**Kick-off: radio-controlled tracked carrier for mowing slopes**

Verge and canal contractors, and the hire firms that supply them, want people off steep banks. They need a radio-controlled tracked tool carrier that the operator steers from safe ground. We plan 300 a year, at a build cost of €30,000 each.

**Work**
- Mow slopes up to 55 degrees at 4 km/h, and travel at 7 km/h between sites.
- Carry the customers' flail head: 160 kg, 1,420 mm wide, taking 50 l/min of oil at up to 200 bar. The tracks must run inside its width. It bolts to an upright face through three rows of 12 mm holes, 47 and 53 mm apart, and connects by flat-face couplers to ISO 16028.
- Raise the head by 200 mm.
- Lift 300 kg on forks, with the load centre 400 mm ahead of the tool face.
- Mow for three hours without a refill, at average load.

**Limits**
- It travels on a small plant trailer: at most 2,250 mm long without a tool, 1,200 mm high and 1,150 kg with fluids. It needs lashing points.
- It must clear stumps 130 mm high.

**Conditions**
- Dry chaff fills the air around the head. Cooling must not depend on the operator walking down to clean it.
- Loss of radio, or a stop button on the machine, must stop the drive and hold the machine on the slope. One failed contact must not defeat this.
- Hire depots have ordinary tools. A thrown or worn track must be replaceable there without danger from stored force.

**Our means**
We are a medium-sized builder of site and farm machinery, with a plate and tube shop, machining, welding, coating and assembly. Regular suppliers cover castings, forgings, stampings, plastics, rubber, hydraulics, engines and electronics. Tooling money is limited at this volume.

---

## What 55 degrees asks

With the head on, the machine may weigh about 1,200 kg. Straight up the slope, each track must pull 1,200 × 9.81 × sin 55° / 2 = 4.8 kN.

Across the slope, the centre of mass must stay inside the lower track's edge. The head is 1,420 wide, so I set the tracks at 1,310 overall, which leaves 55 a side for drift. The lugs' ends are bevelled and bear out to 641, so the centre of mass must lie below 641 / tan 55° = 449 mm. That limit governs the layout: heavy things go low, between the tracks.

## Power and layout choices

The head's pump gives 19 cc × 3,000 rpm = 57 l/min. At 200 bar that is 19 kW, or about 21 kW at the shaft. A 27.5 kW engine leaves 6 kW for travel along the slope, fan and alternator.

| Choice | Taken | Alternative, and why it loses |
|---|---|---|
| Energy | Diesel, 27.5 kW | Battery: 16.5 kW average for 3 h is 50 kWh, about 330 kg at 150 Wh/kg, over a quarter of the mass limit |
| Track drive | Two-speed radial-piston motor, direct | Fast motor and planetary reducer: 600 more gearboxes a year, against the cost aim |
| Oil tank | The hull's nose, closed by a 4 mm wall | Separate tank: another shell, and it takes room under the hood |
| Lift cylinders | Above the arms, pulling | Below, pushing: with the same 113 mm lever they would hang about 70 mm above ground |
| Hood | Folded 2 mm sheet | Moulded hood: a large tool to pay off over 300 a year |

The hull is a narrow box of 6 mm plate, 384 wide. Two 120 × 80 × 5 box sections cross it and carry the track frames. With 1,340 kg on one track, doubled for a drop, each takes 1,340 × 9.81 × 2 × 0.323 / 2 = 4.2 kN m. On a section modulus of 47 cm³ that is about 90 MPa.

## Force at each axis

| Axis | Needed | Available |
|---|---|---|
| Sprocket, each | 4.8 kN × 0.160 m = 770 N m | 398 cc at 200 bar: 1,270 N m in theory, 1,200 rated |
| Lift | 300 × 9.81 × 0.936 = 2,755 N m, about 3,400 with forks and lift | 2 × 22.6 kN × 0.113 m, less a tenth: 4,600 N m, rated 4,500 |
| Idler, in reverse | 2 × 1,200 / 0.160 = 15 kN | Spring caged at 17 kN |

A 10 cc pump for each track gives 30 l/min. After a tenth of slip the motors turn at 68 and 120 rpm. Fourteen teeth at 72 pitch make that 4.1 and 7.3 km/h. The fast range has only 225/398 of the torque, so steep climbs need the slow one.

Six M12 screws on a 212 circle hold each motor. At 55 kN each and 0.15 friction they carry 5.2 kN m, against a peak of 1.8. The motor's own taper roller bearings carry the sprocket, which sits on the track's centre line.

## A track that stays on, and comes off safely

Each side has four lower rollers, one upper roller and a sliding idler. If the whole loaded machine rests on one side, each roller bearing takes 1,340 × 9.81 / 8 = 1.6 kN. Across the slope a side load of up to 1,340 × 9.81 × sin 55° / 4 = 2.7 kN comes on top. One roller on a stone can carry half the machine: 1,340 × 9.81 / 4 = 3.3 kN a bearing, 6.6 doubled for a drop. Against a 6205's static rating of 7.8 kN, that with the side load has to be worked out.

The recoil spring has 20 mm wire and gives 343 N/mm. A tie screw holds it 50 mm compressed, at 17 kN, so reversing at rated torque does not slacken the track. A stone can push the idler back 25 mm more, to 26 kN. A grease ram behind the spring tightens the track, and can let the idler back 80 mm. Letting out the grease frees the track while the spring stays caged.

## Lift

Two 50/30 cylinders at 180 bar pull on 20 mm arms. The arms swing in bronze bushes on 30 mm pins, set in a 60 mm bar through the hull. A 23 kN load, 14 mm from the bar's face, bends the drilled pin to 127 MPa; 42CrMo4, quenched and tempered, yields at about 750.

A flange joins both arms round the nose, so that a side load bends the frame and does not twist the pivots. A counterbalance valve on each cylinder holds the load if a hose bursts.

## Air above the chaff

The radiator stands behind the engine, and a tower behind it draws air through grilles that start about 850 mm above ground. Low side grilles would be simpler but would sit in the chaff. On command from the radio, the fan's blades reverse hydraulically and blow the grilles clean. Foam strips close the gaps round the cores.

## Oil and fuel on a slope

The tank holds about 29 l and is filled to 19. The strainer sits above the middle of the floor and the vent opens at the middle of the roof. Leaning any way, one should stay in oil and the other in air; a tilt test must show it. The fuel pick-up is weighted and follows the fuel. The engine's deep sump isn't shown to feed its oil pump at 55°: the supplier must state its running angle, or the sump must change.

## Stopping

Stop button and receiver each have two contacts, which feed two relays in series. Either relay cuts the pumps, valves and fuel solenoid. The pumps centre and the spring-applied brakes close. The controller checks both relays before it drives.

## Materials and processes

| Pieces | Material | Process, and what it asks |
|---|---|---|
| Hull, track frames, lift | Mostly S355, 5 to 20 mm | Laser, brake, weld; 10 mm plate needs a 20 mm inside radius |
| Tank wall, trays, console | S235 | Laser, brake |
| Hood, tower, shroud, grilles | DC01, mostly 2 mm | Laser, brake; flat facets only |
| Rollers, idlers, hubs | Ductile iron | Sand cast, turned; cheap patterns suit 600 to 3,000 a year |
| Sprockets | C45, 20 mm | Laser, drill, induction harden |
| Pins and axles | 42CrMo4 | Turned, zinc plated |
| Valve block | 6061-T6 | Milled and drilled from bar |
| Fuel tank | HDPE, 4 mm | Rotomoulded; a blow mould costs too much here |

Engine, pumps, motors, cylinders, tracks, coolers, radio and controller are bought.

## Hoses, assembly and service

Travel hoses run along the inner hull walls and leave through a grommeted opening on each side. Tool hoses pass in a fabric sleeve to three couplers on each side of the lift.

The hull is welded and coated. Tensioners, motors, rollers and lift follow, then the tank is cleaned through its hatch and gets its strainer. Engine, pumps and belt go in as one unit from above, then coolers, valves, electrics and covers. The tracks go on last.

The hood tips 80 degrees and the tower swings 100. Two lashing eyes stand on each track frame.

## Check against the brief

| Target | Verdict |
|---|---|
| 55° across | Missed on estimate: the centre of mass must prove to be below 449 mm, with a margin. Grip must reach tan 55° = 1.43 of the load on the ground, here and straight up, more than rubber lugs commonly give on grass, so it needs spikes or a winch, and a trial. At the estimated 450 it tips at 54.9°, even without a rut. The 110 kg left, as ballast 200 above ground in the track frames, lower it only to 429, or 56.2°, so the tracks must also take some of the 55 a side kept for drift; how much has to be worked out |
| 55° straight up or down | Missed on estimate. With the centre of mass 660 mm behind the track's nose and 450 high, it tips back at about 51° (last roller at 1,217), and forward at about 45° with the head raised (idler at 205). The tracks must stand on at least 1,290 (2 × 450 × tan 55°), not 1,012, with the centre of mass over the middle and a margin to be worked out; this, the ballast and the spikes or winch share the 110 kg left |
| 4 and 7 km/h | Not shown on the level and across the slope: 4.1 and 7.3 assume a tenth of slip, and over 12% misses 4; the pumps' and motors' curves must settle it. Missed straight up 55° with the head at full power |
| Head: 50 l/min, 200 bar | Not certain: about 54 l/min assumes a twentieth of slip. The pump's true slip must be known, and the loss in hoses and couplers kept within 10 bar. The pump's limiter cuts off at 210 bar, just above the head's 200, since a setting of 280 would put on 80 more than the head takes; a relief valve takes shocks at 240 |
| Tracks inside 1,420 | Met: 1,310 as drawn; the wider tracks must stay inside too |
| Tool face and couplers | Met: three rows of 12 mm holes, 47 and 53 apart, ISO 16028 |
| Raise 200 mm | Met: about 260 |
| 300 kg on forks | Met for lifting force, also at full droop; tipping to be tested |
| Three hours | To be tested: about 20 l at 5.1 l/h (16.5 kW × 0.26 kg/kWh / 0.84 kg/l) gives 3.9 h |
| 2,250 long, 1,200 high | Met as drawn: about 2,020 with the lift lowered, and 1,070. To be checked with the longer tracks: centred under the mass they reach 190 further forward (205 − 660 + 645), past the tool face 156 ahead of them, so the lift must move out too, by 230 at most |
| 1,150 kg | To be weighed: 1,040 on estimate, as drawn. Longer tracks, ballast and spikes or a winch may take it to 1,150 at most, which leaves nothing for an error in the estimate, and each sprocket's need to about 840 N m, within the 1,200 rated |
| 130 mm clearance | Met with the lift level or raised: 155 under the drain plug. Full droop leaves 109 under the lift plate, but only while the head lies in a hollow: raised 130 to pass a stump, it takes the plate to 183 + 130 = 313. Without a tool the lift must be raised too |
| Lashing points | Four eyes drawn; their strength has to be worked out for braking, 0.8 × 1,150 × 9.81 = 9 kN |
| Cooling in chaff | To be tested |
| Stop and hold | Circuit meets it; each brake must hold about 840 N m, which the model doesn't specify yet; brake hold to be tested |
| Safe track change | Spring stays caged, but a jammed stone can leave the grease at 26 kN / 12.6 cm² = 207 bar: the valve must bleed it before its thread lets go, still to be proved; time and tools to be tested |
| €30,000 | Not costed; direct drive, folded covers, sand castings and the tank in the hull serve it |

Two more choices stay open. Climbing 55° at 4 km/h takes 10.7 kW at the tracks, or 11.7 with 110 kg more, so it cannot be combined with full head power. Both at once need 33 kW (21 + 11.7) before travel losses, and a bigger engine would have to share that 110 kg: does the buyer want it, or a slower climb when the head takes full power? And the endless fan belt can only be changed with coolers, fan and shroud off: either the shroud must part, or the hire firms must be asked if they accept the job.

I have yet to draw the changes named in the table into the model that follows. Track length, width and grip, the lift's place and ballast all hold up its release, and so do the buyer's answer on the engine, its supplier's on the sump, and the proof still owed for roller bearings, brakes, lashing eyes and grease valve.

design.py (build123d, millimetres) builds the pieces and their assembly, and ends with product, the parts list, where each made piece names the folder of its shop programs. Its other words: bodies: what moves as one, the first standing still; joins: how the copies of a body hold; joints: a tree, each at 0 in the pose drawn; stops: copies that meet at the end of a range; loops: pins that close a linkage; couples: gears, screws, belts and cables; springs: their two ends; cables: drawn only; order: each copy with the way it comes from, and how far; show: about six seconds of the product at work; carries: the load of its use; yearly: how many are made in a year; spec: the ratings, loads, sizes and flows of such a product; drives: what moves each axis; tools: tool points with their payload. Part 1 of 6:

FILE: design.py
"""Radio-controlled tracked tool carrier for slopes. x runs rearward from the nose of the tracks, y to the right, z up."""
import math
from functools import cache

from build123d import *


LEFT, RIGHT = SIDES = (-1, 1)
X, Y, Z = Vector(1, 0, 0), Vector(0, 1, 0), Vector(0, 0, 1)
CUT = Mode.SUBTRACT
CLEAR = {3: 3.4, 4: 4.5, 5: 5.5, 6: 6.6, 8: 9, 10: 11, 12: 13.5, 14: 15.5, 16: 17.5}
PITCH = {3: 0.5, 4: 0.7, 5: 0.8, 6: 1, 8: 1.25, 10: 1.5, 12: 1.75, 14: 2, 16: 2, 20: 2.5}
BEND_R = {1.5: 2, 2: 2, 3: 3, 4: 4, 6: 14, 8: 18, 10: 20}  # inside radius for each thickness
SEAM_GAP = 0.1
CLINCH = {5: (6.4, 8.7, 2), 6: (8.7, 11, 4)}  # hole, body and height of a self-clinching nut
FOAM_T, FOAM_GAP = 4.5, 3
LOCK_WASHER = {6: (6.4, 10, 0.7), 8: (8.4, 13, 0.8), 10: (10.5, 16, 1), 12: (13, 18, 1.1)}  # bore, outside and thickness of a ribbed conical washer, pressed flat under the head

# Hull
HULL_T, HULL_Y, BELLY_Z, HULL_TOP = 6, 192, 165, 425
HULL_IN = HULL_Y - HULL_T
NOSE = [(22, 586), (-20, 421), (-20, 265), (60, BELLY_Z), (140, BELLY_Z)]
TAIL = [(1290, BELLY_Z), (1555, HULL_TOP)]
NOSE_CHEEK_X, BOW_X, OIL_TOP, OIL_WALL_X, OIL_WALL_T = 155, 318, 490, 250, 4  # the nose is the oil tank
OIL_FILTER, FILTER_BOWL, FILTER_PCD, FILTER_ANGLE, FILTER_FOOT, FILTER_FOOT_D, FILTER_EAR, FILTER_INLET = (198, -146), 60, 82, 35, 10, 76, 10, (38, 18)
# The tank holds 29 l and is filled to 19; from 15 to 21 l the strainer stays under oil and the vent in air at 55 degrees, whichever way
OIL_CAP, OIL_VENT, OIL_GAUGE, OIL_DRAIN, OIL_THREAD, OIL_BOSS_D, OIL_BOSS_T = (100, -151), (40, 0), (0, 355), (190, 0), 30, 50, 12
LEAK, LEAK_D, LEAK_WALL, LEAK_L, VENT_D, VENT_WALL, UNION_L = (-100, 280), 16, 2, 55, 12, 1, 48
LEAK_X = OIL_WALL_X - 2 * OIL_WALL_T
STRAINER_X, STRAINER_Z, STRAINER_D, STRAINER_L = 170, 222, 80, 90  # in the middle of the floor
SUCTION_D, SUCTION_WALL, SUCTION_PITCH, SUCTION_THREAD_L, SUCTION_KNEE, SUCTION_RISE, SUCTION_LEG = 42.4, 2.6, 25.4 / 11, 18, 288, 40, 78  # 1 1/4 inch pipe
BEAD_D, BEAD_L, SUCTION_HOSE, SUCTION_BEND, HOSE_LAP, CLIP_W, CLIP_BACK = 46, 5, 54, 38, 34, 20, 8
HATCH, HATCH_W, HATCH_H, HATCH_R, HATCH_RIM, HATCH_T, HATCH_GASKET, HATCH_GAP = (106, 290), 96, 150, 28, 20, 4, 2, 1.6  # for cleaning the tank
HATCH_BOLTS = [(s * u, v) for s in SIDES for u, v in ((22, -85), (58, -57), (58, 0), (58, 57), (22, 85))]
VENT_WAY = [(*OIL_VENT, OIL_TOP), (*OIL_VENT, 454), (120, 0, 478)]  # to the middle of the roof
BAFFLE_Y, BAFFLE_T, BAFFLE_FRONT, BAFFLE_TOP = -70, 3, 80, 400
BEAM_XS, BEAM_Z, BEAM_W, BEAM_H, BEAM_WALL, BEAM_R = (650, 1140), 220, 120, 80, 5, 10
BEAM_SEAT, BEAM_PLAY, BEAM_LEAST_R = 0.15, 1.6, 8  # box section to EN 10219 is up to 1 larger, with corners of 8 to 12
HOSE_PORT = (1215, 1320, 250, 362, 30)
DECK_T, DECK_FRONT, DECK_REAR, DECK_Y, DECK_REAR_Y, DECK_STEP_X = 8, 610, 1568, 310, 285, 1215
DECK_Z = HULL_TOP + DECK_T
POST_X, POST_W, POST_TOP, POST_BOLT_ZS, POST_CLIP_Z = 665, 30, 750, (645, 725), 572
POST_Y = HULL_IN + POST_W / 2
ISOLATOR, EARTH = (536, 480), (740, 234)  # x and z on the right; x and y on the deck

# Track and wheels
TRACK_Y, TRACK_W, BELT_T, LUG_H, CORD_DEPTH, LINKS = 515, 280, 25, 35, 15.4, 46
LUG_ROWS = [(16, 0, 30, 14, 0), (85, 40, 38, 15, 0), (126, 50, 48, 22, 0), (139.5, 52, 48, 28, 14)]  # across, sweep, foot, crest, drop
HORN_Y, HORN_W, HORN_H, CORE_GAP, CORE_GAP_W = 16, 18, 20, 40, 28
IDLER, IDLER_R, IDLER_RIM, IDLER_HALF = (205, 205), 145, 26, 55
SPROCKET, SPROCKET_R, TOOTH_R, TEETH, SPROCKET_T = (1335, 308), 145, 167, 14, 20
ROLLER_R, ROLLER_HALF, ROLLER_Z, ROLLER_X, ROLLER_STEP = 70, 68, 130, 467, 250
ROLLER_WAIST, TREAD_Y, TREAD_W = (34, 32), 46, 16  # the flanges flare, so that the recoil spring lies free between them
TOP_ROLLER = (952, 386)
ROLLERS = [(ROLLER_X + k * ROLLER_STEP, ROLLER_Z) for k in range(4)] + [TOP_ROLLER]
AXLE_D, AXLE_THREAD, BEARING_D, BEARING_W, BEARING_DEPTH, WHEEL_BORE = 25, 20, 52, 15, 24, 46  # 6205 in the rollers and NJ205 in the idlers
SPACER_D, SEAL_W, SEAL_DEPTH = 32, 7, 8  # lip seal 32 x 52 x 7
COLLAR_D, COLLAR_L, FORK_PLAY = 44, 30, 0.8
AXLE_CORD, AXLE_GROOVE_D, AXLE_GROOVE_W, IDLER_NIPPLE = 1.5, 27.4, 2, (38.6, 25)  # O-ring 25 x 1.5

# Track frame
FRAME_T, FRAME_IN, FRAME_TOP, FRAME_BOTTOM, FRAME_FRONT, FRAME_REAR = 8, 85, 285, 104, 112, 1158
FRAME_OUT = FRAME_IN + FRAME_T
FRAME_NOSE = [(FRAME_FRONT, FRAME_BOTTOM, 70), (FRAME_FRONT, FRAME_TOP, 30)]
FRAME_HUMP, FRAME_EDGE, SIGHT_SLOT = [(828, FRAME_TOP), (925, 428, 30), (985, 428, 30)], FRAME_REAR + 6, (190, 235, 246, 254, 3)
FRAME_HEEL = [(1271, 144, 40), (1245, 72, 40), (1165, 92, 30), (1145, FRAME_BOTTOM, 20)]
FRAME_DECK_T, FRAME_DECK_Z, FRAME_DECK_FRONT, FRAME_WEB_TOP = 6, FRAME_TOP - 1, 150, 388
IDLER_SLOT_W, IDLER_SLOT_END, TRACK_GAP = 40, 440, 9
ACCESS, ACCESS_L, ACCESS_BOLTS, COVER_T = (722, 240), 110, 134, 3
GUIDE_BOLTS, GUIDE_T = [(246, 139), (307, 139)], 12
LASH_SPOTS, LASH_LEAN = [(340, 198), (1162, 182)], 25  # both lean toward the hook; the rear one leaves the sprocket its way in
LASH_T, LASH_W, LASH_FOOT, LASH_EAR, LASH_TIP, LASH_EYE, LASH_ANGLE = 8, 84, 48, 70, 26, 26, 35
RAIL, RAIL_FRONT, RAIL_LENGTH, SLIDE_PLAY = 12, 150, 410, 1  # tensioner
YOKE_T, YOKE_Z0, YOKE_Z1, YOKE_BACK, YOKE_PLATE_T = 12, 180, FRAME_DECK_Z - RAIL - SLIDE_PLAY, 385, 15
YOKE_IN = FRAME_IN - SLIDE_PLAY - YOKE_T
# A tie screw cages the spring at 17 kN, above the 15 kN that rated torque puts on the idler in reverse; a stone presses it on to 26 kN.
# Grease behind the pack takes up the track
RECOIL, RECOIL_Z, RECOIL_D, RECOIL_WIRE, RECOIL_COILS, RECOIL_FITTED, RECOIL_FREE = 25, 232, 100, 20, 9, 280, 330
TIE_D, TIE_L, TIE_THREAD, TIE_THREAD_L, TIE_HEAD, STUB_SPIGOT = 24, 120, 20, 27, 36, 48
TAKE_UP, STUB_D, RAM_D, RAM_L, BARREL_D, BARREL_NOSE, BARREL_FLANGE, BARREL_FLOOR, NIPPLE_AT, ABUTMENT_T = 80, 55, 40, 135, 60, 50, 10, 22, 28, 20
STUB_L = RECOIL_FITTED - RECOIL - BARREL_NOSE
BARREL_X, BARREL_L = YOKE_BACK + RECOIL_FITTED, BARREL_FLOOR + 12 + RAM_L
ABUTMENT_X = BARREL_X + BARREL_L + TAKE_UP

# Wheel motor and hub, measured outward from the track's centre line
RING_T, RING_D, MOTOR_PILOT, MOTOR_PCD, MOTOR_BOLTS, MOTOR_FLANGE = 15, 250, 176, 212, 6, 16
MOTOR_FACE, MOTOR_BACK = RING_T - FRAME_IN, -200
MOTOR_PORTS = [(-38, -62, 14), (-62, -30, 20), (-72, 0, 14), (-62, 30, 20), (-38, 62, 14)]  # drain, forward, brake, reverse, speed
MOTOR_GUARD_D, MOTOR_GUARD_L, MOTOR_GUARD_T = 256, 125, 4
HUB_FACE, HUB_PLATE, HUB_PCD, HUB_BOLTS, HUB_PILOT = 108, 15, 140, 5, 60  # wheel face 5 x M14 on 140
HUB_SPIGOT, HUB_FLANGE_D, HUB_FLANGE_T, SPROCKET_PCD, SPROCKET_BOLTS = 192, 238, 18, 216, 7

# Lift
LIFT_PIVOT, LIFT_RANGE = (380, 215), (-8, 29)
LIFT_X, LIFT_Y, LIFT_Z0, LIFT_Z1, LIFT_T, ARM_T = -156, 275, 183, 345, 10, 20
TOOL_HOLES = [(y, z) for z, ys in ((316, (60, 110, 160)), (263, (60, 110, 160, 228)), (216, (110, 160, 210))) for y in ys]
LIFT_TAB_Y, LIFT_TAB_W, LIFT_TAB_H = 95, 30, 18
ARM_FRONT, ARM_HOLES = 52, [(75, 280), (330, 240)]
RIB_BAND, RIB_Y, RIB_TAPER, RIB_REAR = -86, 200, 200, 335
ARM_OUT = LIFT_Y - LIFT_T
ARM_IN = ARM_OUT - ARM_T
PIVOT_D, PIVOT_SEAT, BUSH_D, BUSH_FLANGE, BOSS_D, BOSS_THREAD, BOSS_DEPTH = 30, 25, 36, 3, 60, 54, 60
ARM_TAIL = 42
END_FLOAT = 1
BOSS_Y = ARM_IN - BUSH_FLANGE - END_FLOAT
ROD_PIN, BASE_PIN, PIN_D, PIN_HEAD, PIN_INSET, LUG_T = (125, 305), (630, 390), 30, 35, 2, 15
EYE_D, EYE_W, EYE_BORE, EYE_RING_W, BALL_D, BALL_W, EYE_THREAD = 65, 19, 47, 18, 40.7, 22, 6  # spherical plain bearing GE 30 ES
SLEEVE_L, LUG_GAP = 6.5, 2.5
CYLINDER_BORE, CYLINDER_ROD, CYLINDER_D, CYLINDER_L = 50, 30, 60, 330
BASE_PORT, ROD_PORT, FLOAT_COIL, HOLDING_THREAD, HOLDING_NECK, HOLDING_NOSE = (46, 0, 70), (64, 0, 276), (46, 0, 208), 20, 14, 42  # on the barrel
HOLDING_SEAT = (*FLOAT_COIL[:2], CYLINDER_L)
CYLINDER_Y = LIFT_Y + SLEEVE_L + BALL_W / 2
CYLINDER_SPAN = math.dist(ROD_PIN, BASE_PIN)
RELIEF_Y, RELIEF_D, RELIEF_WIRE, RELIEF_COILS, RELIEF_FREE, NECK_D, NECK_L = 344, 36, 5, 48, 295, 14, 7
LINK_WIRE, LINK_PITCH, LINK_W = 6, 50, 15
COUPLER_X, COUPLER_T, COUPLER_TAIL = -10, 6, 44
COUPLERS, COUPLER_THREAD, TOOL_COUPLER, TOOL_THREAD = [(322, 472), (278, 472)], 20, (305, 420), 24

# Engine, pumps and coolers
BELL_X, CRANK_Z, FAN_Z, ALTERNATOR, BELT_X = 745, 430, 690, (185, 620), 1268
BELL_D, BELL_PILOT, BELL_PCD, BELL_BOLTS, PUMP_PLATE_T, BELL_SPIGOT = 356, 314.3, 333.4, 8, 15, 4  # SAE 5 flywheel housing
PUMP_PILOT, PUMP_BOLTS, PUMP_FLANGE = 101.6, 146, 15  # SAE B two-bolt flange
PUMP_X, SPIGOT_D, BELL_VENTS = BELL_X + BELL_SPIGOT - PUMP_PLATE_T, BELL_PILOT - 0.05, 260
TOOL_PORT, TOOL_RELIEF, TOOL_RELIEF_THREAD, PUMP_INLET = (445, -100, 450), (445, -82, 478), 20, (540, 0, 325)
FLYWHEEL_X, COUPLING_D, COUPLING_T, COUPLING_PCD, COUPLING_BOLTS, REGISTER = 792, 215.9, 10, 200, 6, 8  # SAE 6.5 flywheel
PULLEY_R = {"crank": 55, "fan": 55, "alternator": 30}
# The alternator swings on a screw below it: 12 inward gives the belt 19 of slack to go on, and 12 outward takes up as much
SWING_PIVOT, SWING_ARM, SWING_ANGLE, SWING_SHIFT, SWING_X, SWING_EAR_T = (ALTERNATOR[0], 540), 156, 9, 12.5, 1232, 16
ADJUSTER_X, ADJUSTER_T, ADJUSTER_W, ADJUSTER_ROOT, ALTERNATOR_NOSE = 1234, 5, 24, (122, 688), 50
MOUNT_XS, MOUNT_Y, MOUNT_D, MOUNT_H, FOOT_T = (885, 1165), 224, 70, 35, 12
FOOT_Z = DECK_Z + MOUNT_H
FAN_X, FAN_PCD, FAN_R, FAN_BLADES, FAN_HUB_L = 1286, 50, 198, 8, 80
SHROUD_X, SHROUD_T, SHROUD_HOLE, SHROUD_BOLTS = 1340, 2, 416, [(1374, z) for z in (516, 679, 842)]
SHROUD_LIP, SHROUD_LIP_Y, SHROUD_LIP_GAP = 30, 232, 2
FAN_GUARD_D, FAN_GUARD_W, FAN_GUARD_HOLE, FAN_GUARD_ROWS, FAN_GUARD_ANGLES = 448, 50, 10, (11, 25, 39), range(6, 356, 4)  # 26 from the blades, to ISO 13857
SCREEN_X = SHROUD_X - FAN_GUARD_W - 2
BELT_GUARD, BELT_GUARD_BOLTS = [(-88, 345), (-88, 738), (-48, 778), (64, 778), (248, 666), (248, 443)], [(-108, 500), (-108, 630), (266, 520)]
BLOCK_REAR, BELT_GUARD_GAP = 1248, 8
COOLER_Y, COOLER_T, COOLER_FRONT, COOLER_TOP = 246, 8, 1345, 922
BOBBIN_D, BOBBIN_H, BOBBIN_STUD, BOBBIN_DEPTH, TIE_BAR_W = 25, 20, 12, 10, 70
COOLER_OUT, CORE_Y, OIL_COOLER_ZS = COOLER_Y + COOLER_T, COOLER_Y - BOBBIN_H, (500, COOLER_TOP - 6)
OIL_COOLER_XS, RADIATOR_XS, RADIATOR_ZS = (1420, 1468), (1492, 1556), (DECK_Z + 5, COOLER_TOP)
CORE_SEAL_W, CORE_SEAL_T, STRIP_T, STRIP_H, STRIP_ZS = 16, 27, 19, 26, (DECK_Z, 894)
FLOOR_T, FLOOR_HOLE, SMALL_HOLE, FAN_HOSE = 3, 40, 14, (1404, 0)
FLOOR_HOSES = [(1444, s * 120) for s in SIDES]
WATER_OUT, WATER_STUB, WATER_HOSE, WATER_HOLE = (ALTERNATOR[0], 466), 28, 36, 42
PIPE_X, PIPE_Y, PIPE_D, PIPE_WALL, ELBOW_Y, ELBOW_H, ELBOW_THREAD, CLIP_T = 1455, -266, 15, 1.5, -190, 36, 18, 0.8
PIPE_WAY = [(1318, PIPE_Y, 476), (PIPE_X, PIPE_Y, 452), (PIPE_X, PIPE_Y, OIL_COOLER_ZS[1] + ELBOW_H), (PIPE_X, ELBOW_Y - 18, OIL_COOLER_ZS[1] + ELBOW_H)]
OIL_COOLER_BOLTS = [(1437, z) for z in (554, 830)]
RADIATOR_BOLTS = [(1524, 456 + 148 * k) for k in range(4)]
STILE_T, STILE_FRONT, STILE_REAR, STILE_LIP = 3, 1487, 1567, 32
STARTER, SOLENOID_DROP, SOLENOID_STUD = (835, 154, 590), 56, (105, 36)
SILENCER, SILENCER_D, SILENCER_XS, EXHAUST = (335, 690), 140, (860, 1220), (1030, 255, 735)
SHIELD_D, SHIELD_POSTS = 170, (910, 1170)
CLEANER, CLEANER_D, CLEANER_POSTS, CLEANER_FEET, CLEANER_STUB = (-395, 840), 130, [(985, -154), (1120, -154)], (1112, 1140), 1030
BRACKET_T, BRACKET_Z, SHELL_Y, SHELL_BOLTS = 6, 926, -478, [(941, 892), (1123, 892)]
STAY_XS, STAY_T, STAY_FOOT, STAY_BOLT, STAY_RIB, MANIFOLD_Y = (990, 1086), 4, 42, (28, 760), 15, -172
RAIN_CAP_XS, RAIN_CAP_BOLT = (924, 1094), (-426, 955)
INTAKE, FILLER = (885, -135, 815), (1229, -232, 652)
GUARD_T, GUARD_Y, GUARD_LUG_XS, GUARD_BOLT_Z, GUARD_POST, GUARD_POST_D, GUARD_POST_TOP = 3, 298, (925, 1125), 458, (808, 292), 25, 585
GRID, GRID_HOLE = 15, 10.5

# Valve block, fuel tank and battery
BLOCK, BLOCK_L, BLOCK_W, BLOCK_H, VALVE_STEP, PORT_THREAD, PORT_DEPTH = (700, -248), 200, 60, 80, 36, 14, 12
# SAE-08 cavities, 3/4-16 UNF: the O-ring's mouth, and for 2, 3 and 4 ways each land's diameter and depth
VALVE_THREAD, VALVE_PITCH, VALVE_TAPPED, CAVITY_BORE, CAVITY_MOUTH, CAVITY_CONE, LAND_L = 19.05, 25.4 / 16, 12, 17.5, (20.6, 2.5), 30, 8.5
LANDS = {4: [(15.87, 19), (14.27, 33.3), (12.7, 47.6)], 2: [(12.7, 22)]}
LANDS[3] = LANDS[4][:2]
B_Z, PRESSURE_Z, A_Z, FAN_PORT_Z, RETURN_Z = *(BLOCK_H - depth for depth in (14.5, 28.8, 43.1, 48)), 13
WORK_D, PRESSURE_D, NOSE_D, STEP_Z, SPILL_D, SPILL_Y, SPILL_Z, SPILL_THREAD, SPILL_PITCH, SPILL_TAPPED, SPILL_PLUG_L = 6.5, 8, 9, 90, 8, 16, 74, 10, 1, 10, 8
VALVE_XS = [(k - 2) * VALVE_STEP for k in range(5)]  # unloading and relief, fan, lift, left and right auxiliary function
CAVITIES = list(zip(VALVE_XS, (STEP_Z, *[BLOCK_H] * 4), (2, 3, 4, 4, 4)))
NOSE_ZS, NOSE_POINT = (PRESSURE_Z, FAN_PORT_Z - WORK_D / 2, *[RETURN_Z] * 3), 1.6  # where each cavity's port 1 leads
WORK_PORTS = [(VALVE_XS[1], LEFT, FAN_PORT_Z)] + [(VALVE_XS[k], s, z) for k, s in ((2, LEFT), (4, RIGHT), (3, LEFT), (2, RIGHT)) for z in (A_Z, B_Z)]
# Plugged drillings from the tank ports of relief and fan valve, past the pressure gallery, to the return: mouth, way, diameter, length
SPILLS = [((x, BLOCK_W / 2, z), -Y, d, BLOCK_W / 2) for x, z, d in ((VALVE_XS[0], SPILL_Z, SPILL_D), (VALVE_XS[0], RETURN_Z, SPILL_D), (VALVE_XS[1], B_Z, WORK_D))] + [
    ((VALVE_XS[0], SPILL_Y, 0), Z, SPILL_D, SPILL_Z), ((-BLOCK_L / 2, SPILL_Y, B_Z), X, SPILL_D, BLOCK_L / 2 + VALVE_XS[1])]
BLOCK_BOLTS = [(-VALVE_STEP / 2, 20), (1.5 * VALVE_STEP, -20)]
BANJO_H, LONG_BANJO_H, BANJO_L, BANJO_RISE, FERRULE_D, FITTING_L = 22, 52, 58, 40, 20, 48
TRAY_T, TRAY_Z, TRAY_BOLTS = 3, 538, [(345, 400), (530, 400)]
FUEL_XS, FUEL_Y, FUEL_H, FUEL_WALL, FUEL_DOME, FUEL_DOME_H = (275, 565), 158, 240, 4, (366, 489, -48, 128, 30), 8
FUEL_SENDER, FUEL_NECK, PICK_UP = (420, 0), (448, 88), (500, -80)
FUEL_MOUTH, FUEL_BORE, FUEL_THREAD, FUEL_PITCH, FUEL_NECK_H, GASKET_T, GASKET_GAP = 50, 42, 56, 4, 24, 3, 2.5
STRAP_XS, STRAP_W, STRAP_T, STRAP_BOLT_Y, PAD_L, TRAY_LIP_H = (330, 520), 30, 1.5, 177, 200, 34
BATTERY_AT, BATTERY, BATTERY_BOLT_Y, LEDGE_L, LEDGE_STEP = (156, 16), (175, 242, 190), 132, 160, 110  # size L2
BATTERY_Z, BATTERY_POSTS, BATTERY_STRAP_X = OIL_TOP + RAIL + TRAY_T, [(62, s * 97) for s in SIDES], -10

# Hood and tower
SKIN_T, GRILLE_T, GRILLE_LAP, SLOT_W, SLOT_STEP, SLOT_L = 2, 1.5, 12, 3.2, 7, 95
HOOD_PIVOT, HOOD_OPEN, HOOD_BOTTOM, HOOD_TOP, HOOD_REAR, HOOD_CREST_X = (34, 572), 80, 597, 900, 678, 600
HOOD_CHIN, HOOD_BROW = (34, 204), (62, 142, 742)  # x and half width at the lower edge; x, half width and z at the upper
HOOD_HIP_Y, HOOD_SHOULDER, HOOD_TEMPLE_Z, HOOD_R = 264, (224, 858), 706, 6
EAR_T, EAR_Y, EAR_R, HOOD_BUSH_D = 3, 194, 15, 12
BUFFER, BUFFER_H = (640, 100), 15
STRUT_FOOT, STRUT_HEAD, STRUT_BLADE, STRUT_TUBE, STRUT_PISTON, STRUT_LUG_T = (143, 560), (390, 755), 40, 205, 262, 8
TOWER_Y, TOWER_FRONT, TOWER_BOTTOM, TOWER_HEEL_X, TOWER_CHAMFER, TOWER_LIP = 257, 1570, 440, 1638, 22, 28
TOWER_PEAK, TOWER_BROW, TOWER_CHIN_Z = (1850, 1070), (1606, 1030), 912
HEADER_ZS, HEADER_BOLT_Z, HEADER_BOLT_YS = (892, 948), 936, (-236, 0, 236)
HINGE_X, HINGE_ZS, HINGE_H, HINGE_LEAF, HINGE_RISE, HINGE_BOLTS, TOWER_OPEN = 1568, (520, 834), 48, 34, 7, (24, 13), 100
LATCH_SPAN, LATCH_X, LATCH_ZS, HOOD_LATCH_X, STUD_COLLAR, STUD_NECK = 155, 1502, (660, 800), 645, 4, 11

# Console and electrics
CONSOLE_T, CONSOLE_Y, CONSOLE_BOTTOM, CONSOLE_TOP, CONSOLE_REAR, PANEL_BOTTOM = 3, 220, 620, 893, 835, 735
CONSOLE_X = POST_X + POST_W / 2
SHELF_Z = HOOD_TOP - SKIN_T - BUFFER_H
TOP_BOLTS = [(x, s * 198) for s in SIDES for x in (708, 782)]
FLAP_XS, FLAP_Y, FLAP_T, FLAP_BOLTS = (668, 702), 160, 3, [(694, y) for y in range(-150, 151, 100)]
STOP_BUTTON, AERIAL, AERIAL_HOLE = (753, -126), (820, -184), (-172, 860)
DISPLAY, DISPLAY_STUDS, BUTTONS = (738, 830), 66, [(706 + 21 * k, 782) for k in range(4)]
KEY_SWITCH, SOCKET = (805, 772), (805, 822)
BOX_YS, BOX_Z, BOX_BOLTS = (-88, 88), 765, (60, 82)  # controller and receiver
RELAY_BOX, RELAY_LID_H, RELAY_WALL, RELAY_STUD_Y, LID_BOLTS, HORN = (200, 120, 40), 14, 3, 112, (92, 52), (175, 812)
BOARD_SIZE, BOARD_HOLES, BOARD_T, BOARD_RISE, BOARD_Z, TERMINAL_ROW, FUSE_PEG = (170, 80), (160, 40), 1.6, 4, 8, -33, (61, 24)
GLAND_YS, GLAND_Z = [24 * k for k in range(-3, 4)], 16  # stop button, key, radio, logic, drives, minus, plus


# ---------------------------------------------------------------- features

def at(point, way=Z, x_dir=None):
    """A place whose z axis points along way."""
    way = Vector(way).normalized()
    x_dir = Vector(x_dir or (Y if abs(way.X) > 0.9 else X))
    return Location(Plane(point, x_dir - way * x_dir.dot(way), way))


def polar(r, angle, centre=(0, 0)):
    return centre[0] + r * math.cos(math.radians(angle)), centre[1] + r * math.sin(math.radians(angle))


def ring_of(diameter, count, start=0, centre=(0, 0)):
    return [polar(diameter / 2, start + 360 * k / count, centre) for k in range(count)]


def outline(corners):
    """A flat face through corners (u, v), or (u, v, radius) where rounded."""
    points, runs = [Vector(*c[:2]) for c in corners], []
    for k, (p, c) in enumerate(zip(points, corners)):
        if len(c) < 3 or not c[2]:
            runs.append([p])
            continue
        a, b = (points[k - 1] - p).normalized(), (points[(k + 1) % len(points)] - p).normalized()
        half = math.acos(a.dot(b)) / 2
        runs.append([p + a * (c[2] / math.tan(half)), p + (a + b).normalized() * (c[2] / math.sin(half) - c[2]), p + b * (c[2] / math.tan(half))])
    edges = []
    for run, following in zip(runs, runs[1:] + runs[:1]):
        edges += [Edge.make_three_point_arc(*run)] if len(run) == 3 else []
        edges += [Edge.make_line(run[-1], following[0])] if (following[0] - run[-1]).length > 1e-6 else []
    return Face(Wire(edges))


def oblong(u0, u1, v0, v1, r=0):
    return [(u0, v0, r), (u1, v0, r), (u1, v1, r), (u0, v1, r)]


def slab(plane, corners, low, high, mode=Mode.ADD):
    """Extrudes an outline on a plane, between two heights above it."""
    extrude(plane.offset(low) * outline(corners), high - low, dir=plane.z_dir, mode=mode)


def plate(corners, t, mode=Mode.ADD):
    """An upright plate in x and z, centred on y = 0."""
    slab(Plane.XZ, corners, -t / 2, t / 2, mode)


def block(x0, x1, y0, y1, z0, z1, r=0, mode=Mode.ADD):
    """A block whose edges along x are rounded."""
    slab(Plane.YZ, oblong(*sorted((y0, y1)), z0, z1, r), x0, x1, mode)


def rods(starts, way, d, length, mode=Mode.ADD):
    add([Solid.make_cylinder(d / 2, length, Plane(p, z_dir=way)) for p in starts], mode=mode)


def rod(a, b, d, mode=Mode.ADD):
    rods([a], Vector(b) - Vector(a), d, (Vector(b) - Vector(a)).length, mode)


def holes(plane, spots, d, reach=400):
    """Holes square to a plane, reach deep to each side of it."""
    rods([plane.offset(-reach).from_local_coords(p) for p in spots], plane.z_dir, d, 2 * reach, CUT)


def turned(profile, place=Location(), mode=Mode.ADD):
    """Revolves a profile of (radius, z) about the z axis of a place."""
    add(place * Solid.revolve(Plane.XZ * outline(profile), 360, Axis.Z), mode=mode)


def sleeve(bore, d, z0, z1, c=0.5):
    """The profile of a ring with broken edges."""
    a, b = bore / 2, d / 2
    inner = [(a + c, z1), (a, z1 - c), (a, z0 + c), (a + c, z0)] if bore else [(0, z1), (0, z0)]
    return [(b - c, z0), (b, z0 + c), (b, z1 - c), (b - c, z1), *inner]


def hexagon(flats, z0, z1, mode=Mode.ADD):
    slab(Plane.XY, ring_of(flats / math.cos(math.pi / 6), 6), z0, z1, mode)


def pipe(points, d, r, mode=Mode.ADD):
    """A bent round section along points."""
    with BuildLine() as path:
        FilletPolyline(*points, radius=r)
    add(Solid.sweep(Face(Wire.make_circle(d / 2, Plane(points[0], z_dir=Vector(points[1]) - Vector(points[0])))), path.wire()), mode=mode)


def bent_tube(points, d, wall):
    """Bent at two diameters."""
    with BuildPart() as p:
        pipe(points, d, 2 * d)
        pipe(points, d - 2 * wall, 2 * d, CUT)
    return p.part


def wrap(wheels):
    """For wheels (centre, radius) in anticlockwise order: each with the angle of the belt's normal as it arrives, and the angle it wraps."""
    angles = []
    for (a, ra), (b, rb) in zip(wheels, wheels[1:] + wheels[:1]):
        angles.append(math.degrees(math.atan2(b[1] - a[1], b[0] - a[0]) - math.acos((ra - rb) / math.dist(a, b))))
    return [(c, r, angles[k - 1], (angles[k] - angles[k - 1]) % 360) for k, (c, r) in enumerate(wheels)]


def belt_face(wheels, t):
    """The side of a belt, t thick, that lies round the wheels."""
    def loop(extra):
        arcs = [[polar(r + extra, start + span * f, c) for f in (0, 0.5, 1)] for c, r, start, span in wrap(wheels)]
        return Wire([e for a, b in zip(arcs, arcs[1:] + arcs[:1]) for e in (Edge.make_three_point_arc(*a), Edge.make_line(a[2], b[0]))])
    return Face(loop(t), [loop(0)])


def plane_of(facet, inside=None):
    """The plane of a facet, along its first edge, facing away from a point inside."""
    a, b, c = (Vector(p) for p in facet[:3])
    normal = (b - a).cross(c - a).normalized()
    return Plane(a, (b - a).normalized(), normal * (-1 if inside and normal.dot(Vector(inside) - a) > 0 else 1))


def meet(a, b, c):
    """The corner that three planes share."""
    (p, u), (q, v), (r, w) = ((f.z_dir.dot(f.origin), f.z_dir) for f in (a, b, c))
    return (v.cross(w) * p + w.cross(u) * q + u.cross(v) * r) / u.dot(v.cross(w))


def inset(points, distances):
    """A convex outline with each edge moved inward by its distance."""
    middle, lines = sum(points, Vector()) / len(points), []
    for a, b, d in zip(points, points[1:] + points[:1], distances):
        along = (b - a).normalized()
        inward = (middle - a - along * (middle - a).dot(along)).normalized()
        lines.append((a + inward * d, along, inward))
    return [p + u * ((q - p).dot(n) / u.dot(n)) for (p, u, _), (q, _, n) in zip(lines[-1:] + lines[:-1], lines)]


def shared_edge(a, b):
    """The numbers of two edges, one of each facet, that lie along each other."""
    for i, (p, q) in enumerate(zip(a, a[1:] + a[:1])):
        along = (q - p).normalized()
        for j, ends in enumerate(zip(b, b[1:] + b[:1])):
            run = sorted((e - p).dot(along) for e in ends)
            if all((e - p).cross(along).length < 0.01 for e in ends) and min(run[1], (q - p).length) - max(run[0], 0) > 1:
                return i, j


def folded(facets, t, inside, beside=(), r=None):
    """Folds sheet. Facets are (parent's number, corners of one face), the first without a parent; the metal lies toward inside.
    Edges where other facets meet, or those of a piece beside it, are left as seams to weld."""
    r, faces = r or BEND_R[t], [[Vector(p) for p in f] for _, f in facets]
    middles = [sum(f, Vector()) / len(f) for f in faces]
    normals, backs, bends = [plane_of(faces[0], inside).z_dir], [[0] * len(f) for f in faces], []
    for k, (parent, _) in list(enumerate(facets))[1:]:
        i, j = shared_edge(faces[parent], faces[k])
        start = faces[k][j]
        along = (faces[k][(j + 1) % len(faces[k])] - start).normalized()
        before, after = ((v - along * v.dot(along)).normalized() for v in (start - middles[parent], middles[k] - start))
        axis, angle, convex = before.cross(after).normalized(), before.get_angle(after), after.dot(normals[parent]) < 0
        normals.append(normals[parent].rotate(Axis((0, 0, 0), axis), angle))
        backs[parent][i] = backs[k][j] = (r + t * convex) * math.tan(math.radians(angle / 2))
        bends.append((parent, i, k, j, start - before * backs[k][j], axis, angle, convex))
    others = list(zip(faces, normals)) + [([Vector(p) for p in f], plane_of(f, inside).z_dir) for _, f in beside]
    for k, face in enumerate(faces):
        for other, normal in others[:k] + others[k + 1:]:
            if (edge := shared_edge(face, other)) and not backs[k][edge[0]]:
                backs[k][edge[0]] = t * math.tan(math.radians(normals[k].get_angle(normal) / 2)) + SEAM_GAP
    flats = [inset(f, b) for f, b in zip(faces, backs)]
    solids = [Solid.extrude(Face(Wire.make_polygon(f)), n * -t) for f, n in zip(flats, normals)]
    for parent, i, k, j, start, axis, angle, convex in bends:
        bent = {b[1] for b in bends if b[0] == parent} | {b[3] for b in bends if b[2] == parent}
        count, ends = len(flats[parent]), []
        for corner, neighbour in ((i, i - 1), (i + 1, i + 1)):
            ends.append(((flats[parent][corner % count] - start).dot(axis), t * (neighbour % count in bent)))  # relief where two bends meet
        (low, relief_low), (high, relief_high) = sorted(ends)
        child = sorted((flats[k][c % len(flats[k])] - start).dot(axis) for c in (j, j + 1))
        a, b, n = start + axis * max(low + relief_low, child[0]), start + axis * min(high - relief_high, child[1]), normals[parent]
        solids.append(Solid.revolve(Face(Wire.make_polygon([a, b, b - n * t, a - n * t])), angle, Axis(a + n * (-r - t if convex else r), axis)))
    add(solids)


def strip(points, plane, low, high):
    """Facets of a strip that follows points on a plane, between two heights above it."""
    spot = lambda p, h: plane.from_local_coords((*p, h))
    return [(k - 1, [spot(a, low), spot(a, high), spot(b, high), spot(b, low)]) for k, (a, b) in enumerate(zip(points, points[1:]))]


def flipped(points):
    return [Vector(p.X, -p.Y, p.Z) for p in map(Vector, points)]


def across(*points):
    """A facet from its corners on the right, and their twins on the left."""
    return [Vector(p) for p in points] + flipped(points)[::-1]


def spans(points, v0, v1):
    """From where to where a convex outline covers the band from v0 to v1."""
    def cut(v):
        us = [a.X + (b.X - a.X) * (v - a.Y) / (b.Y - a.Y) for a, b in zip(points, points[1:] + points[:1]) if (a.Y - v) * (b.Y - v) < 0]
        return (min(us), max(us)) if us else (1, -1)
    return max(cut(v0)[0], cut(v1)[0]), min(cut(v0)[1], cut(v1)[1])


def punch(plane, openings, reach):
    """Cuts many openings square to a plane."""
    add([Solid.extrude(plane.offset(-reach) * outline(o), plane.z_dir * 2 * reach) for o in openings], mode=CUT)


def rolled(d, t, width, span=360):
    """A shell rolled about z, open toward -x."""
    gap = 360 - span or math.degrees(SEAM_GAP * 4 / d)
    add(Solid.revolve(Plane.XZ * outline(oblong(d / 2 - t, d / 2, 0, width)), 360 - gap, Axis.Z).rotate(Axis.Z, 180 + gap / 2))


def perforate(d, angles, heights, size):
    """Square holes in a rolled shell."""
    half = math.degrees(size / d)
    cell = [Solid.revolve(Plane.XZ * outline(oblong(d / 2 - 6, d / 2 + 2, z - size / 2, z + size / 2)), 2 * half, Axis.Z) for z in heights]
    add([c.rotate(Axis.Z, a - half) for a in angles for c in cell], mode=CUT)


# ---------------------------------------------------------------- hull

@cache
def make_hull_side():
    """The cross members are seated at the front and top of their openings; the play lies behind and below, where the weld bridges it."""
    w, h = BEAM_W / 2, BEAM_H / 2
    with BuildPart() as p:
        plate([(*NOSE[0], 4), (*NOSE[1], 20), (*NOSE[2], 20), (*NOSE[3], 20), (*TAIL[0], 20), TAIL[1], (BOW_X, HULL_TOP, 15),
               (BOW_X, OIL_TOP + 6, 15), (NOSE_CHEEK_X, OIL_TOP + 6, 15), (NOSE_CHEEK_X, NOSE[0][1], 10)], HULL_T)
        for x in BEAM_XS:
            plate(oblong(x - w - BEAM_SEAT, x + w + BEAM_PLAY, BEAM_Z - h - BEAM_PLAY, BEAM_Z + h + BEAM_SEAT, BEAM_LEAST_R), HULL_T, CUT)
        holes(Plane.XZ, [LIFT_PIVOT], BOSS_D + 0.4)
        plate(oblong(*HOSE_PORT), HULL_T, CUT)
        holes(Plane.XZ, [HOOD_PIVOT, STRUT_FOOT], 8.4)
        holes(Plane.XZ, TRAY_BOLTS, 6)
    return p.part


@cache
def make_nose_plate():
    with BuildPart() as p:
        folded(strip(NOSE, Plane.XZ, -HULL_IN, HULL_IN), HULL_T, (200, 0, 400))
    return p.part


@cache
def make_belly():
    with BuildPart() as p:
        folded(strip([NOSE[-1], *TAIL], Plane.XZ, -HULL_IN, HULL_IN), HULL_T, (800, 0, 400))
        holes(Plane.XY, [OIL_DRAIN], OIL_BOSS_D + 0.4)  # the drain boss is let in, flush with the tank's floor
        holes(Plane.XY, [(960, 0)], 60)  # under the sump's drain plug
    return p.part


def hatch(rim, u=0, v=0):
    """The outline of the tank's clean-out opening, wider by a rim."""
    w, h = HATCH_W / 2 + rim, HATCH_H / 2 + rim
    return oblong(u - w, u + w, v - h, v + h, HATCH_R + rim)


@cache
def make_oil_tank_wall():
    (x0, z0), (x1, z1) = NOSE[:2]
    front = x1 + (x0 - x1) * (OIL_TOP - z1) / (z0 - z1) + HULL_T * math.hypot(1, (x0 - x1) / (z0 - z1))
    with BuildPart() as p:
        folded(strip([(front, OIL_TOP), (OIL_WALL_X, OIL_TOP), (OIL_WALL_X, BELLY_Z + HULL_T)], Plane.XZ, -HULL_IN, HULL_IN), OIL_WALL_T, (100, 0, 300))
        for spot, d in ((OIL_FILTER, FILTER_BOWL + 2), (OIL_CAP, OIL_THREAD + 2), (OIL_VENT, VENT_D + 0.4)):
            holes(Plane.XY.offset(OIL_TOP), [spot], d, 10)
        for spot, d in (((0, STRAINER_Z), SUCTION_D + 0.4), (LEAK, LEAK_D + 0.4), (OIL_GAUGE, OIL_THREAD + 2)):
            holes(Plane.YZ.offset(OIL_WALL_X), [spot], d, 10)
        punch(Plane.YZ.offset(OIL_WALL_X), [hatch(0, *HATCH)], 10)
    return p.part


def hatch_plate(t, bolt, solid=False):
    with BuildPart() as p:
        slab(Plane.XY, hatch(HATCH_RIM), 0, t)
        holes(Plane.XY, HATCH_BOLTS, bolt)
        if not solid:
            slab(Plane.XY, hatch(0), 0, t, CUT)
    return p.part


@cache
def make_hatch_ring():
    """The tank's wall closes its tapped holes from behind."""
    return hatch_plate(OIL_BOSS_T, 8)


@cache
def make_hatch_gasket():
    return hatch_plate(HATCH_GASKET, CLEAR[8])


@cache
def make_hatch_cover():
    return hatch_plate(HATCH_T, CLEAR[8], True)


@cache
def make_tank_boss():
    with BuildPart() as p:
        rod((0, 0, 0), (0, 0, OIL_BOSS_T), OIL_BOSS_D)
        holes(Plane.XY, [(0, 0)], OIL_THREAD)
    return p.part


SUCTION_OUT = X.rotate(Axis.Y, -SUCTION_RISE)
SUCTION_WAY = [Vector(x, 0, STRAINER_Z) + SUCTION_OUT * leg for x, leg in ((STRAINER_X, 0), (SUCTION_KNEE, 0), (SUCTION_KNEE, SUCTION_LEG))]


@cache
def make_suction_pipe():
    """Threaded for the strainer; it rises over the pivot bar."""
    return bent_tube(SUCTION_WAY, SUCTION_D, SUCTION_WALL)


@cache
def make_suction_bead():
    """Welded round the pipe's end; the hose is clamped behind it."""
    with BuildPart() as p:
        turned(sleeve(SUCTION_D + 0.2, BEAD_D, 0, BEAD_L))
    return p.part


@cache
def make_strainer():
    """Pleated wire mesh between two caps, on a hexagon."""
    r = STRAINER_D / 2
    with BuildPart() as p:
        turned([(0, -STRAINER_L), (r, -STRAINER_L), (r, 8 - STRAINER_L), (r - 2, 8 - STRAINER_L), (r - 2, -8), (r, -8), (r, 0), (0, 0)])
        hexagon(55, 0, SUCTION_THREAD_L - 2)
        rods([(0, 0, 0)], Z, SUCTION_D, SUCTION_THREAD_L, CUT)
        rods([(0, 0, 0)], -Z, SUCTION_D - 2 * SUCTION_WALL, STRAINER_L - 8, CUT)
    return p.part


@cache
def make_suction_hose():
    """Its ends are stretched over the beads of pipe and pump."""
    knee, inlet = Vector(PUMP_INLET) - Z * (SUCTION_BEND + 2), Vector(PUMP_INLET)
    way = [SUCTION_WAY[-1] - SUCTION_OUT * HOSE_LAP, SUCTION_WAY[1] + SUCTION_OUT * ((knee.Z - STRAINER_Z) / SUCTION_OUT.Z), knee, inlet + Z * HOSE_LAP]
    with BuildPart() as p:
        pipe(way, SUCTION_HOSE, SUCTION_BEND)
        pipe(way, SUCTION_D, SUCTION_BEND, CUT)
    return p.part


@cache
def make_suction_clip():
    r = SUCTION_HOSE / 2 - 0.3
    with BuildPart() as p:
        turned(oblong(r, r + 1, 0, CLIP_W))
        block(r + 0.5, r + 12, -16, 16, 3, CLIP_W - 3, 2)
    return p.part


def pipe_union(tube, flats, ferrule):
    """Its nut swages a cutting ring onto the tube, which ends at z = 0; the hose is crimped in the ferrule."""
    with BuildPart() as p:
        hexagon(flats, -17, 0)
        turned([(0, 0), (tube / 2 + 3, 0), (tube / 2 + 3, 14), (ferrule / 2, 14), (ferrule / 2, UNION_L), (0, UNION_L)])
        hexagon(flats - 3, 4, 12)
        rods([(0, 0, 0)], -Z, tube, 17, CUT)
        holes(Plane.XY, [(0, 0)], ferrule - 13)
    return p.part


@cache
def make_leak_union():
    return pipe_union(LEAK_D, 30, 26)


@cache
def make_return_union():
    return pipe_union(PIPE_D, 27, FERRULE_D)


@cache
def make_vent_pipe():
    return bent_tube(VENT_WAY, VENT_D, VENT_WALL)


@cache
def make_leak_pipe():
    return plain_ring(LEAK_D - 2 * LEAK_WALL, LEAK_D, LEAK_L)


@cache
def make_baffle():
    """Sends the returning oil round the front of the tank before it reaches the suction; its cut corner lets the tank drain."""
    x, z = OIL_WALL_X - OIL_WALL_T, BELLY_Z + HULL_T
    with BuildPart() as p:
        plate([(BAFFLE_FRONT, z), (x - 20, z), (x, z + 20), (x, BAFFLE_TOP), (BAFFLE_FRONT, BAFFLE_TOP, 30)], BAFFLE_T)
    return p.part


FILTER_BOLTS = ring_of(FILTER_PCD, 2, FILTER_ANGLE)


@cache
def make_filter_flange():
    """A lozenge round the filter's bowl and its two screws."""
    waist = FILTER_FOOT_D / 2
    slope = math.asin((waist - FILTER_EAR) / (FILTER_PCD / 2))
    tip, flank = waist / math.sin(slope), waist / math.cos(slope)
    with BuildPart() as p:
        slab(Plane.XY.rotated((0, 0, FILTER_ANGLE)), [(tip, 0, FILTER_EAR), (0, flank, waist), (-tip, 0, FILTER_EAR), (0, -flank, waist)], 0, OIL_BOSS_T)
        holes(Plane.XY, [(0, 0)], FILTER_BOWL + 1)
        holes(Plane.XY, FILTER_BOLTS, 8)
    return p.part


@cache
def make_hose_grommet():
    x0, x1, z0, z1, r = HOSE_PORT
    rim = lambda by: oblong(x0 - by, x1 + by, z0 - by, z1 + by, r + by)
    with BuildPart() as p:
        slab(Plane.XZ, rim(2), -HULL_T / 2 - 2, HULL_T / 2 + 2)
        plate(rim(4), HULL_T, CUT)
        plate(rim(0), HULL_T)
        plate(rim(-3), HULL_T + 4, CUT)
    return p.part

@cache
def make_cross_member():
    half = TRACK_Y - FRAME_OUT
    with BuildPart() as p:
        plate(oblong(-BEAM_W / 2, BEAM_W / 2, -BEAM_H / 2, BEAM_H / 2, BEAM_R), 2 * half)
        plate(oblong(BEAM_WALL - BEAM_W / 2, BEAM_W / 2 - BEAM_WALL, BEAM_WALL - BEAM_H / 2, BEAM_H / 2 - BEAM_WALL, BEAM_R - BEAM_WALL), 2 * half, CUT)
        rod((0, 0, 0), (0, 0, -BEAM_H), 6, CUT)  # vent
    return p.part


def deck(side):
    with BuildPart() as p:
        corners = [(DECK_FRONT, HULL_IN, 5), (DECK_FRONT, DECK_Y, 15), (DECK_STEP_X - 40, DECK_Y, 30), (DECK_STEP_X, DECK_REAR_Y, 30), (DECK_REAR, DECK_REAR_Y, 15), (DECK_REAR, HULL_IN, 5)]
        slab(Plane.XY, [(x, side * y, r) for x, y, r in corners], 0, DECK_T)
        holes(Plane.XY, [(x, side * MOUNT_Y) for x in MOUNT_XS], CLEAR[10])
        holes(Plane.XY, [(BLOCK[0] + x, BLOCK[1] + y) for x, y in BLOCK_BOLTS] if side == LEFT else [EARTH], 8)
    return p.part


@cache
def make_left_deck():
    return deck(LEFT)


@cache
def make_right_deck():
    return deck(RIGHT)


@cache
def make_console_post():
    with BuildPart() as p:
        block(-POST_W / 2, POST_W / 2, -POST_W / 2, POST_W / 2, 0, POST_TOP - DECK_Z)
        holes(Plane.YZ, [(0, z - DECK_Z) for z in POST_BOLT_ZS], 8)
        holes(Plane.XZ, [(0, POST_CLIP_Z - DECK_Z)], 8)  # for the battery cable's clip
    return p.part


@cache
def make_guard_post():
    with BuildPart() as p:
        rod((0, 0, 0), (0, 0, GUARD_POST_TOP - DECK_Z), GUARD_POST_D)
        holes(Plane.XY, [(0, 0)], GUARD_POST_D - 4)
    return p.part


@cache
def make_post_cap():
    with BuildPart() as p:
        turned([(0, -14), (10, -14), *[corner for z in (-12, -7) for corner in ((10.9, z), (10.9, z + 2), (10, z + 2))], (10, 0), (12.5, 0), (12.5, 6, 5), (0, 6)])
    return p.part


@cache
def make_guard_lug():
    with BuildPart() as p:
        plate([(-20, 0), (20, 0), (20, 44, 12), (-20, 44, 12)], FRAME_T)
        holes(Plane.XZ, [(0, GUARD_BOLT_Z - DECK_Z)], 8)
    return p.part


@cache
def make_side_guard():
    corners = [(828, DECK_Z + 4, 8), (1240, DECK_Z + 4, 8), (1240, 505, 20), (1191, 608, 15), (862, 608, 15), (828, 490, 20)]
    field = inset([Vector(*c[:2]) for c in (*corners[:4], (1095, 608), corners[5])], [42, 18, 18, 20, 12, 18])  # the upper front corner stays blank
    with BuildPart() as p:
        plate(corners, GUARD_T)
        cells = []
        for z in range(DECK_Z + 48, 600, GRID):
            low, high = spans(field, z, z + GRID_HOLE)
            cells += [oblong(x, x + GRID_HOLE, z, z + GRID_HOLE) for x in range(830, 1240, GRID) if low <= x <= high - GRID_HOLE]
        punch(Plane.XZ, cells, GUARD_T)
        holes(Plane.XZ, [(x, GUARD_BOLT_Z) for x in GUARD_LUG_XS], CLEAR[8])
    return p.part


@cache
def make_motor_brace():
    """Ties the inner end of the motor guard to the cross member, against the pull of the track."""
    x, z = BEAM_XS[1] + BEAM_W / 2, BEAM_Z + BEAM_H / 2
    with BuildPart() as p:
        plate([(x - 110, z), (x, z), (x, z - 62), (SPROCKET[0] - 40, z - 62), (SPROCKET[0] - 40, z + 145), (x + 30, z + 145, 15), (x - 110, z + 12, 8)], FRAME_T)
        holes(Plane.XZ, [SPROCKET], MOTOR_GUARD_D + 0.4)
    return p.part


# ---------------------------------------------------------------- track frames and wheels

@cache
def make_outer_plate():
    with BuildPart() as p:
        plate([*FRAME_NOSE, (FRAME_EDGE, FRAME_TOP), (FRAME_EDGE, 222, 15), (1210, 192, 30), *FRAME_HEEL], FRAME_T)
        plate(oblong(*SIGHT_SLOT), FRAME_T, CUT)
        plate(oblong(ACCESS[0] - ACCESS_L / 2, ACCESS[0] + ACCESS_L / 2, ACCESS[1] - 20, ACCESS[1] + 20, 18), FRAME_T, CUT)
        holes(Plane.XZ, ROLLERS[:-1], AXLE_D + 0.4)
        holes(Plane.XZ, [(ACCESS[0] + s * ACCESS_BOLTS / 2, ACCESS[1]) for s in SIDES], 8)
        holes(Plane.XZ, GUIDE_BOLTS, CLEAR[10])
    return p.part


@cache
def make_roller_cheek():
    toe, lip = FRAME_HUMP[0][0] - 22, FRAME_TOP + 3  # its front edge sweeps into the frame's top
    with BuildPart() as p:
        plate([(toe, FRAME_TOP), (toe, lip), (FRAME_HUMP[0][0] + 2, lip, 30), *FRAME_HUMP[1:], (1012, 370, 10), (FRAME_EDGE, FRAME_WEB_TOP + 8, 5), (FRAME_EDGE, FRAME_TOP)], FRAME_T)
        holes(Plane.XZ, [TOP_ROLLER], AXLE_D + 0.4)
    return p.part


@cache
def make_inner_plate():
    (x, z), r = SPROCKET, SPROCKET_R - TRACK_GAP
    with BuildPart() as p:
        plate([*FRAME_NOSE, (*FRAME_HUMP[0], 30), FRAME_HUMP[1], (x, z + r), (x, z - r), (1290, z - r, 20), *FRAME_HEEL[1:]], FRAME_T)
        rods([(x, -FRAME_T / 2, z)], Y, 2 * r, FRAME_T)
        holes(Plane.XZ, ROLLERS, AXLE_D + 0.4)
        holes(Plane.XZ, [SPROCKET], MOTOR_PILOT + 6)
    return p.part


@cache
def make_frame_deck():
    """Ties the two plates, and runs on beside the idler as a flange on each."""
    x, z = FRAME_REAR - FRAME_DECK_T, FRAME_DECK_Z + FRAME_DECK_T
    with BuildPart() as p:
        folded(strip([(FRAME_DECK_FRONT, z), (x, z), (x, FRAME_WEB_TOP)], Plane.XZ, -FRAME_IN, FRAME_IN), FRAME_DECK_T, (800, 0, 0))
        slab(Plane.XY, oblong(FRAME_FRONT, IDLER_SLOT_END, -IDLER_SLOT_W / 2, IDLER_SLOT_W / 2, 18), FRAME_DECK_Z, z, CUT)
    return p.part


@cache
def make_abutment():
    with BuildPart() as p:
        slab(Plane.XY, oblong(-FRAME_IN, FRAME_IN, -28, FRAME_DECK_Z - RECOIL_Z), 0, ABUTMENT_T)
        holes(Plane.XY, [(0, 0)], CLEAR[12])
    return p.part


@cache
def make_yoke_rail():
    with BuildPart() as p:
        Box(RAIL_LENGTH, RAIL, RAIL)
    return p.part


@cache
def make_lashing_lug():
    """A round foot, welded all round, and an ear that leans out toward the sling."""
    tip, w = polar(LASH_EAR, LASH_ANGLE), LASH_W / 2
    ear, eye = Plane((0, 0, 0), (tip[0], 0, tip[1]), (-tip[1], 0, tip[0])), LASH_EAR - LASH_TIP
    with BuildPart() as p:
        folded(strip([(-LASH_FOOT - 6, 0), (0, 0), polar(LASH_EAR + 6, LASH_ANGLE)], Plane.XZ, -w, w), LASH_T, (0, 0, 50))
        foot = [(-LASH_FOOT, -w, w - 4), (2 * LASH_EAR, -w), (2 * LASH_EAR, w), (-LASH_FOOT, w, w - 4)]
        slab(Plane.XY, foot, 0, LASH_EAR, Mode.INTERSECT)
        slab(ear, [(-2 * LASH_EAR, -w), (12, -w), (LASH_EAR, 7 - LASH_TIP, LASH_TIP - 2), (LASH_EAR, LASH_TIP - 7, LASH_TIP - 2), (12, w), (-2 * LASH_EAR, w)], -LASH_T, LASH_EAR, Mode.INTERSECT)
        holes(ear, [(eye, 0)], LASH_EYE, 12)
    return p.part


@cache
def make_access_cover():
    with BuildPart() as p:
        with BuildSketch():
            SlotOverall(ACCESS_BOLTS + 34, 64)
        extrude(amount=COVER_T)
        holes(Plane.XY, [(s * ACCESS_BOLTS / 2, 0) for s in SIDES], CLEAR[8])
    return p.part


@cache
def make_track_guide():
    with BuildPart() as p:
        plate([(212, 74, 16), (338, 74, 16), (338, 156, 5), (212, 156, 5)], GUIDE_T)
        holes(Plane.XZ, GUIDE_BOLTS, 10)
    return p.part


@cache
def make_motor_ring():
    with BuildPart() as p:
        rod((0, 0, 0), (0, 0, RING_T), RING_D)
        holes(Plane.XY, [(0, 0)], MOTOR_PILOT)
        holes(Plane.XY, ring_of(MOTOR_PCD, MOTOR_BOLTS), 12)
    return p.part


@cache
def make_motor_guard():
    with BuildPart() as p:
        rolled(MOTOR_GUARD_D, MOTOR_GUARD_T, MOTOR_GUARD_L)
    return p.part


TRACK_WHEELS = [(IDLER, IDLER_R), (ROLLERS[3], ROLLER_R), (SPROCKET, SPROCKET_R), (TOP_ROLLER, ROLLER_R)]
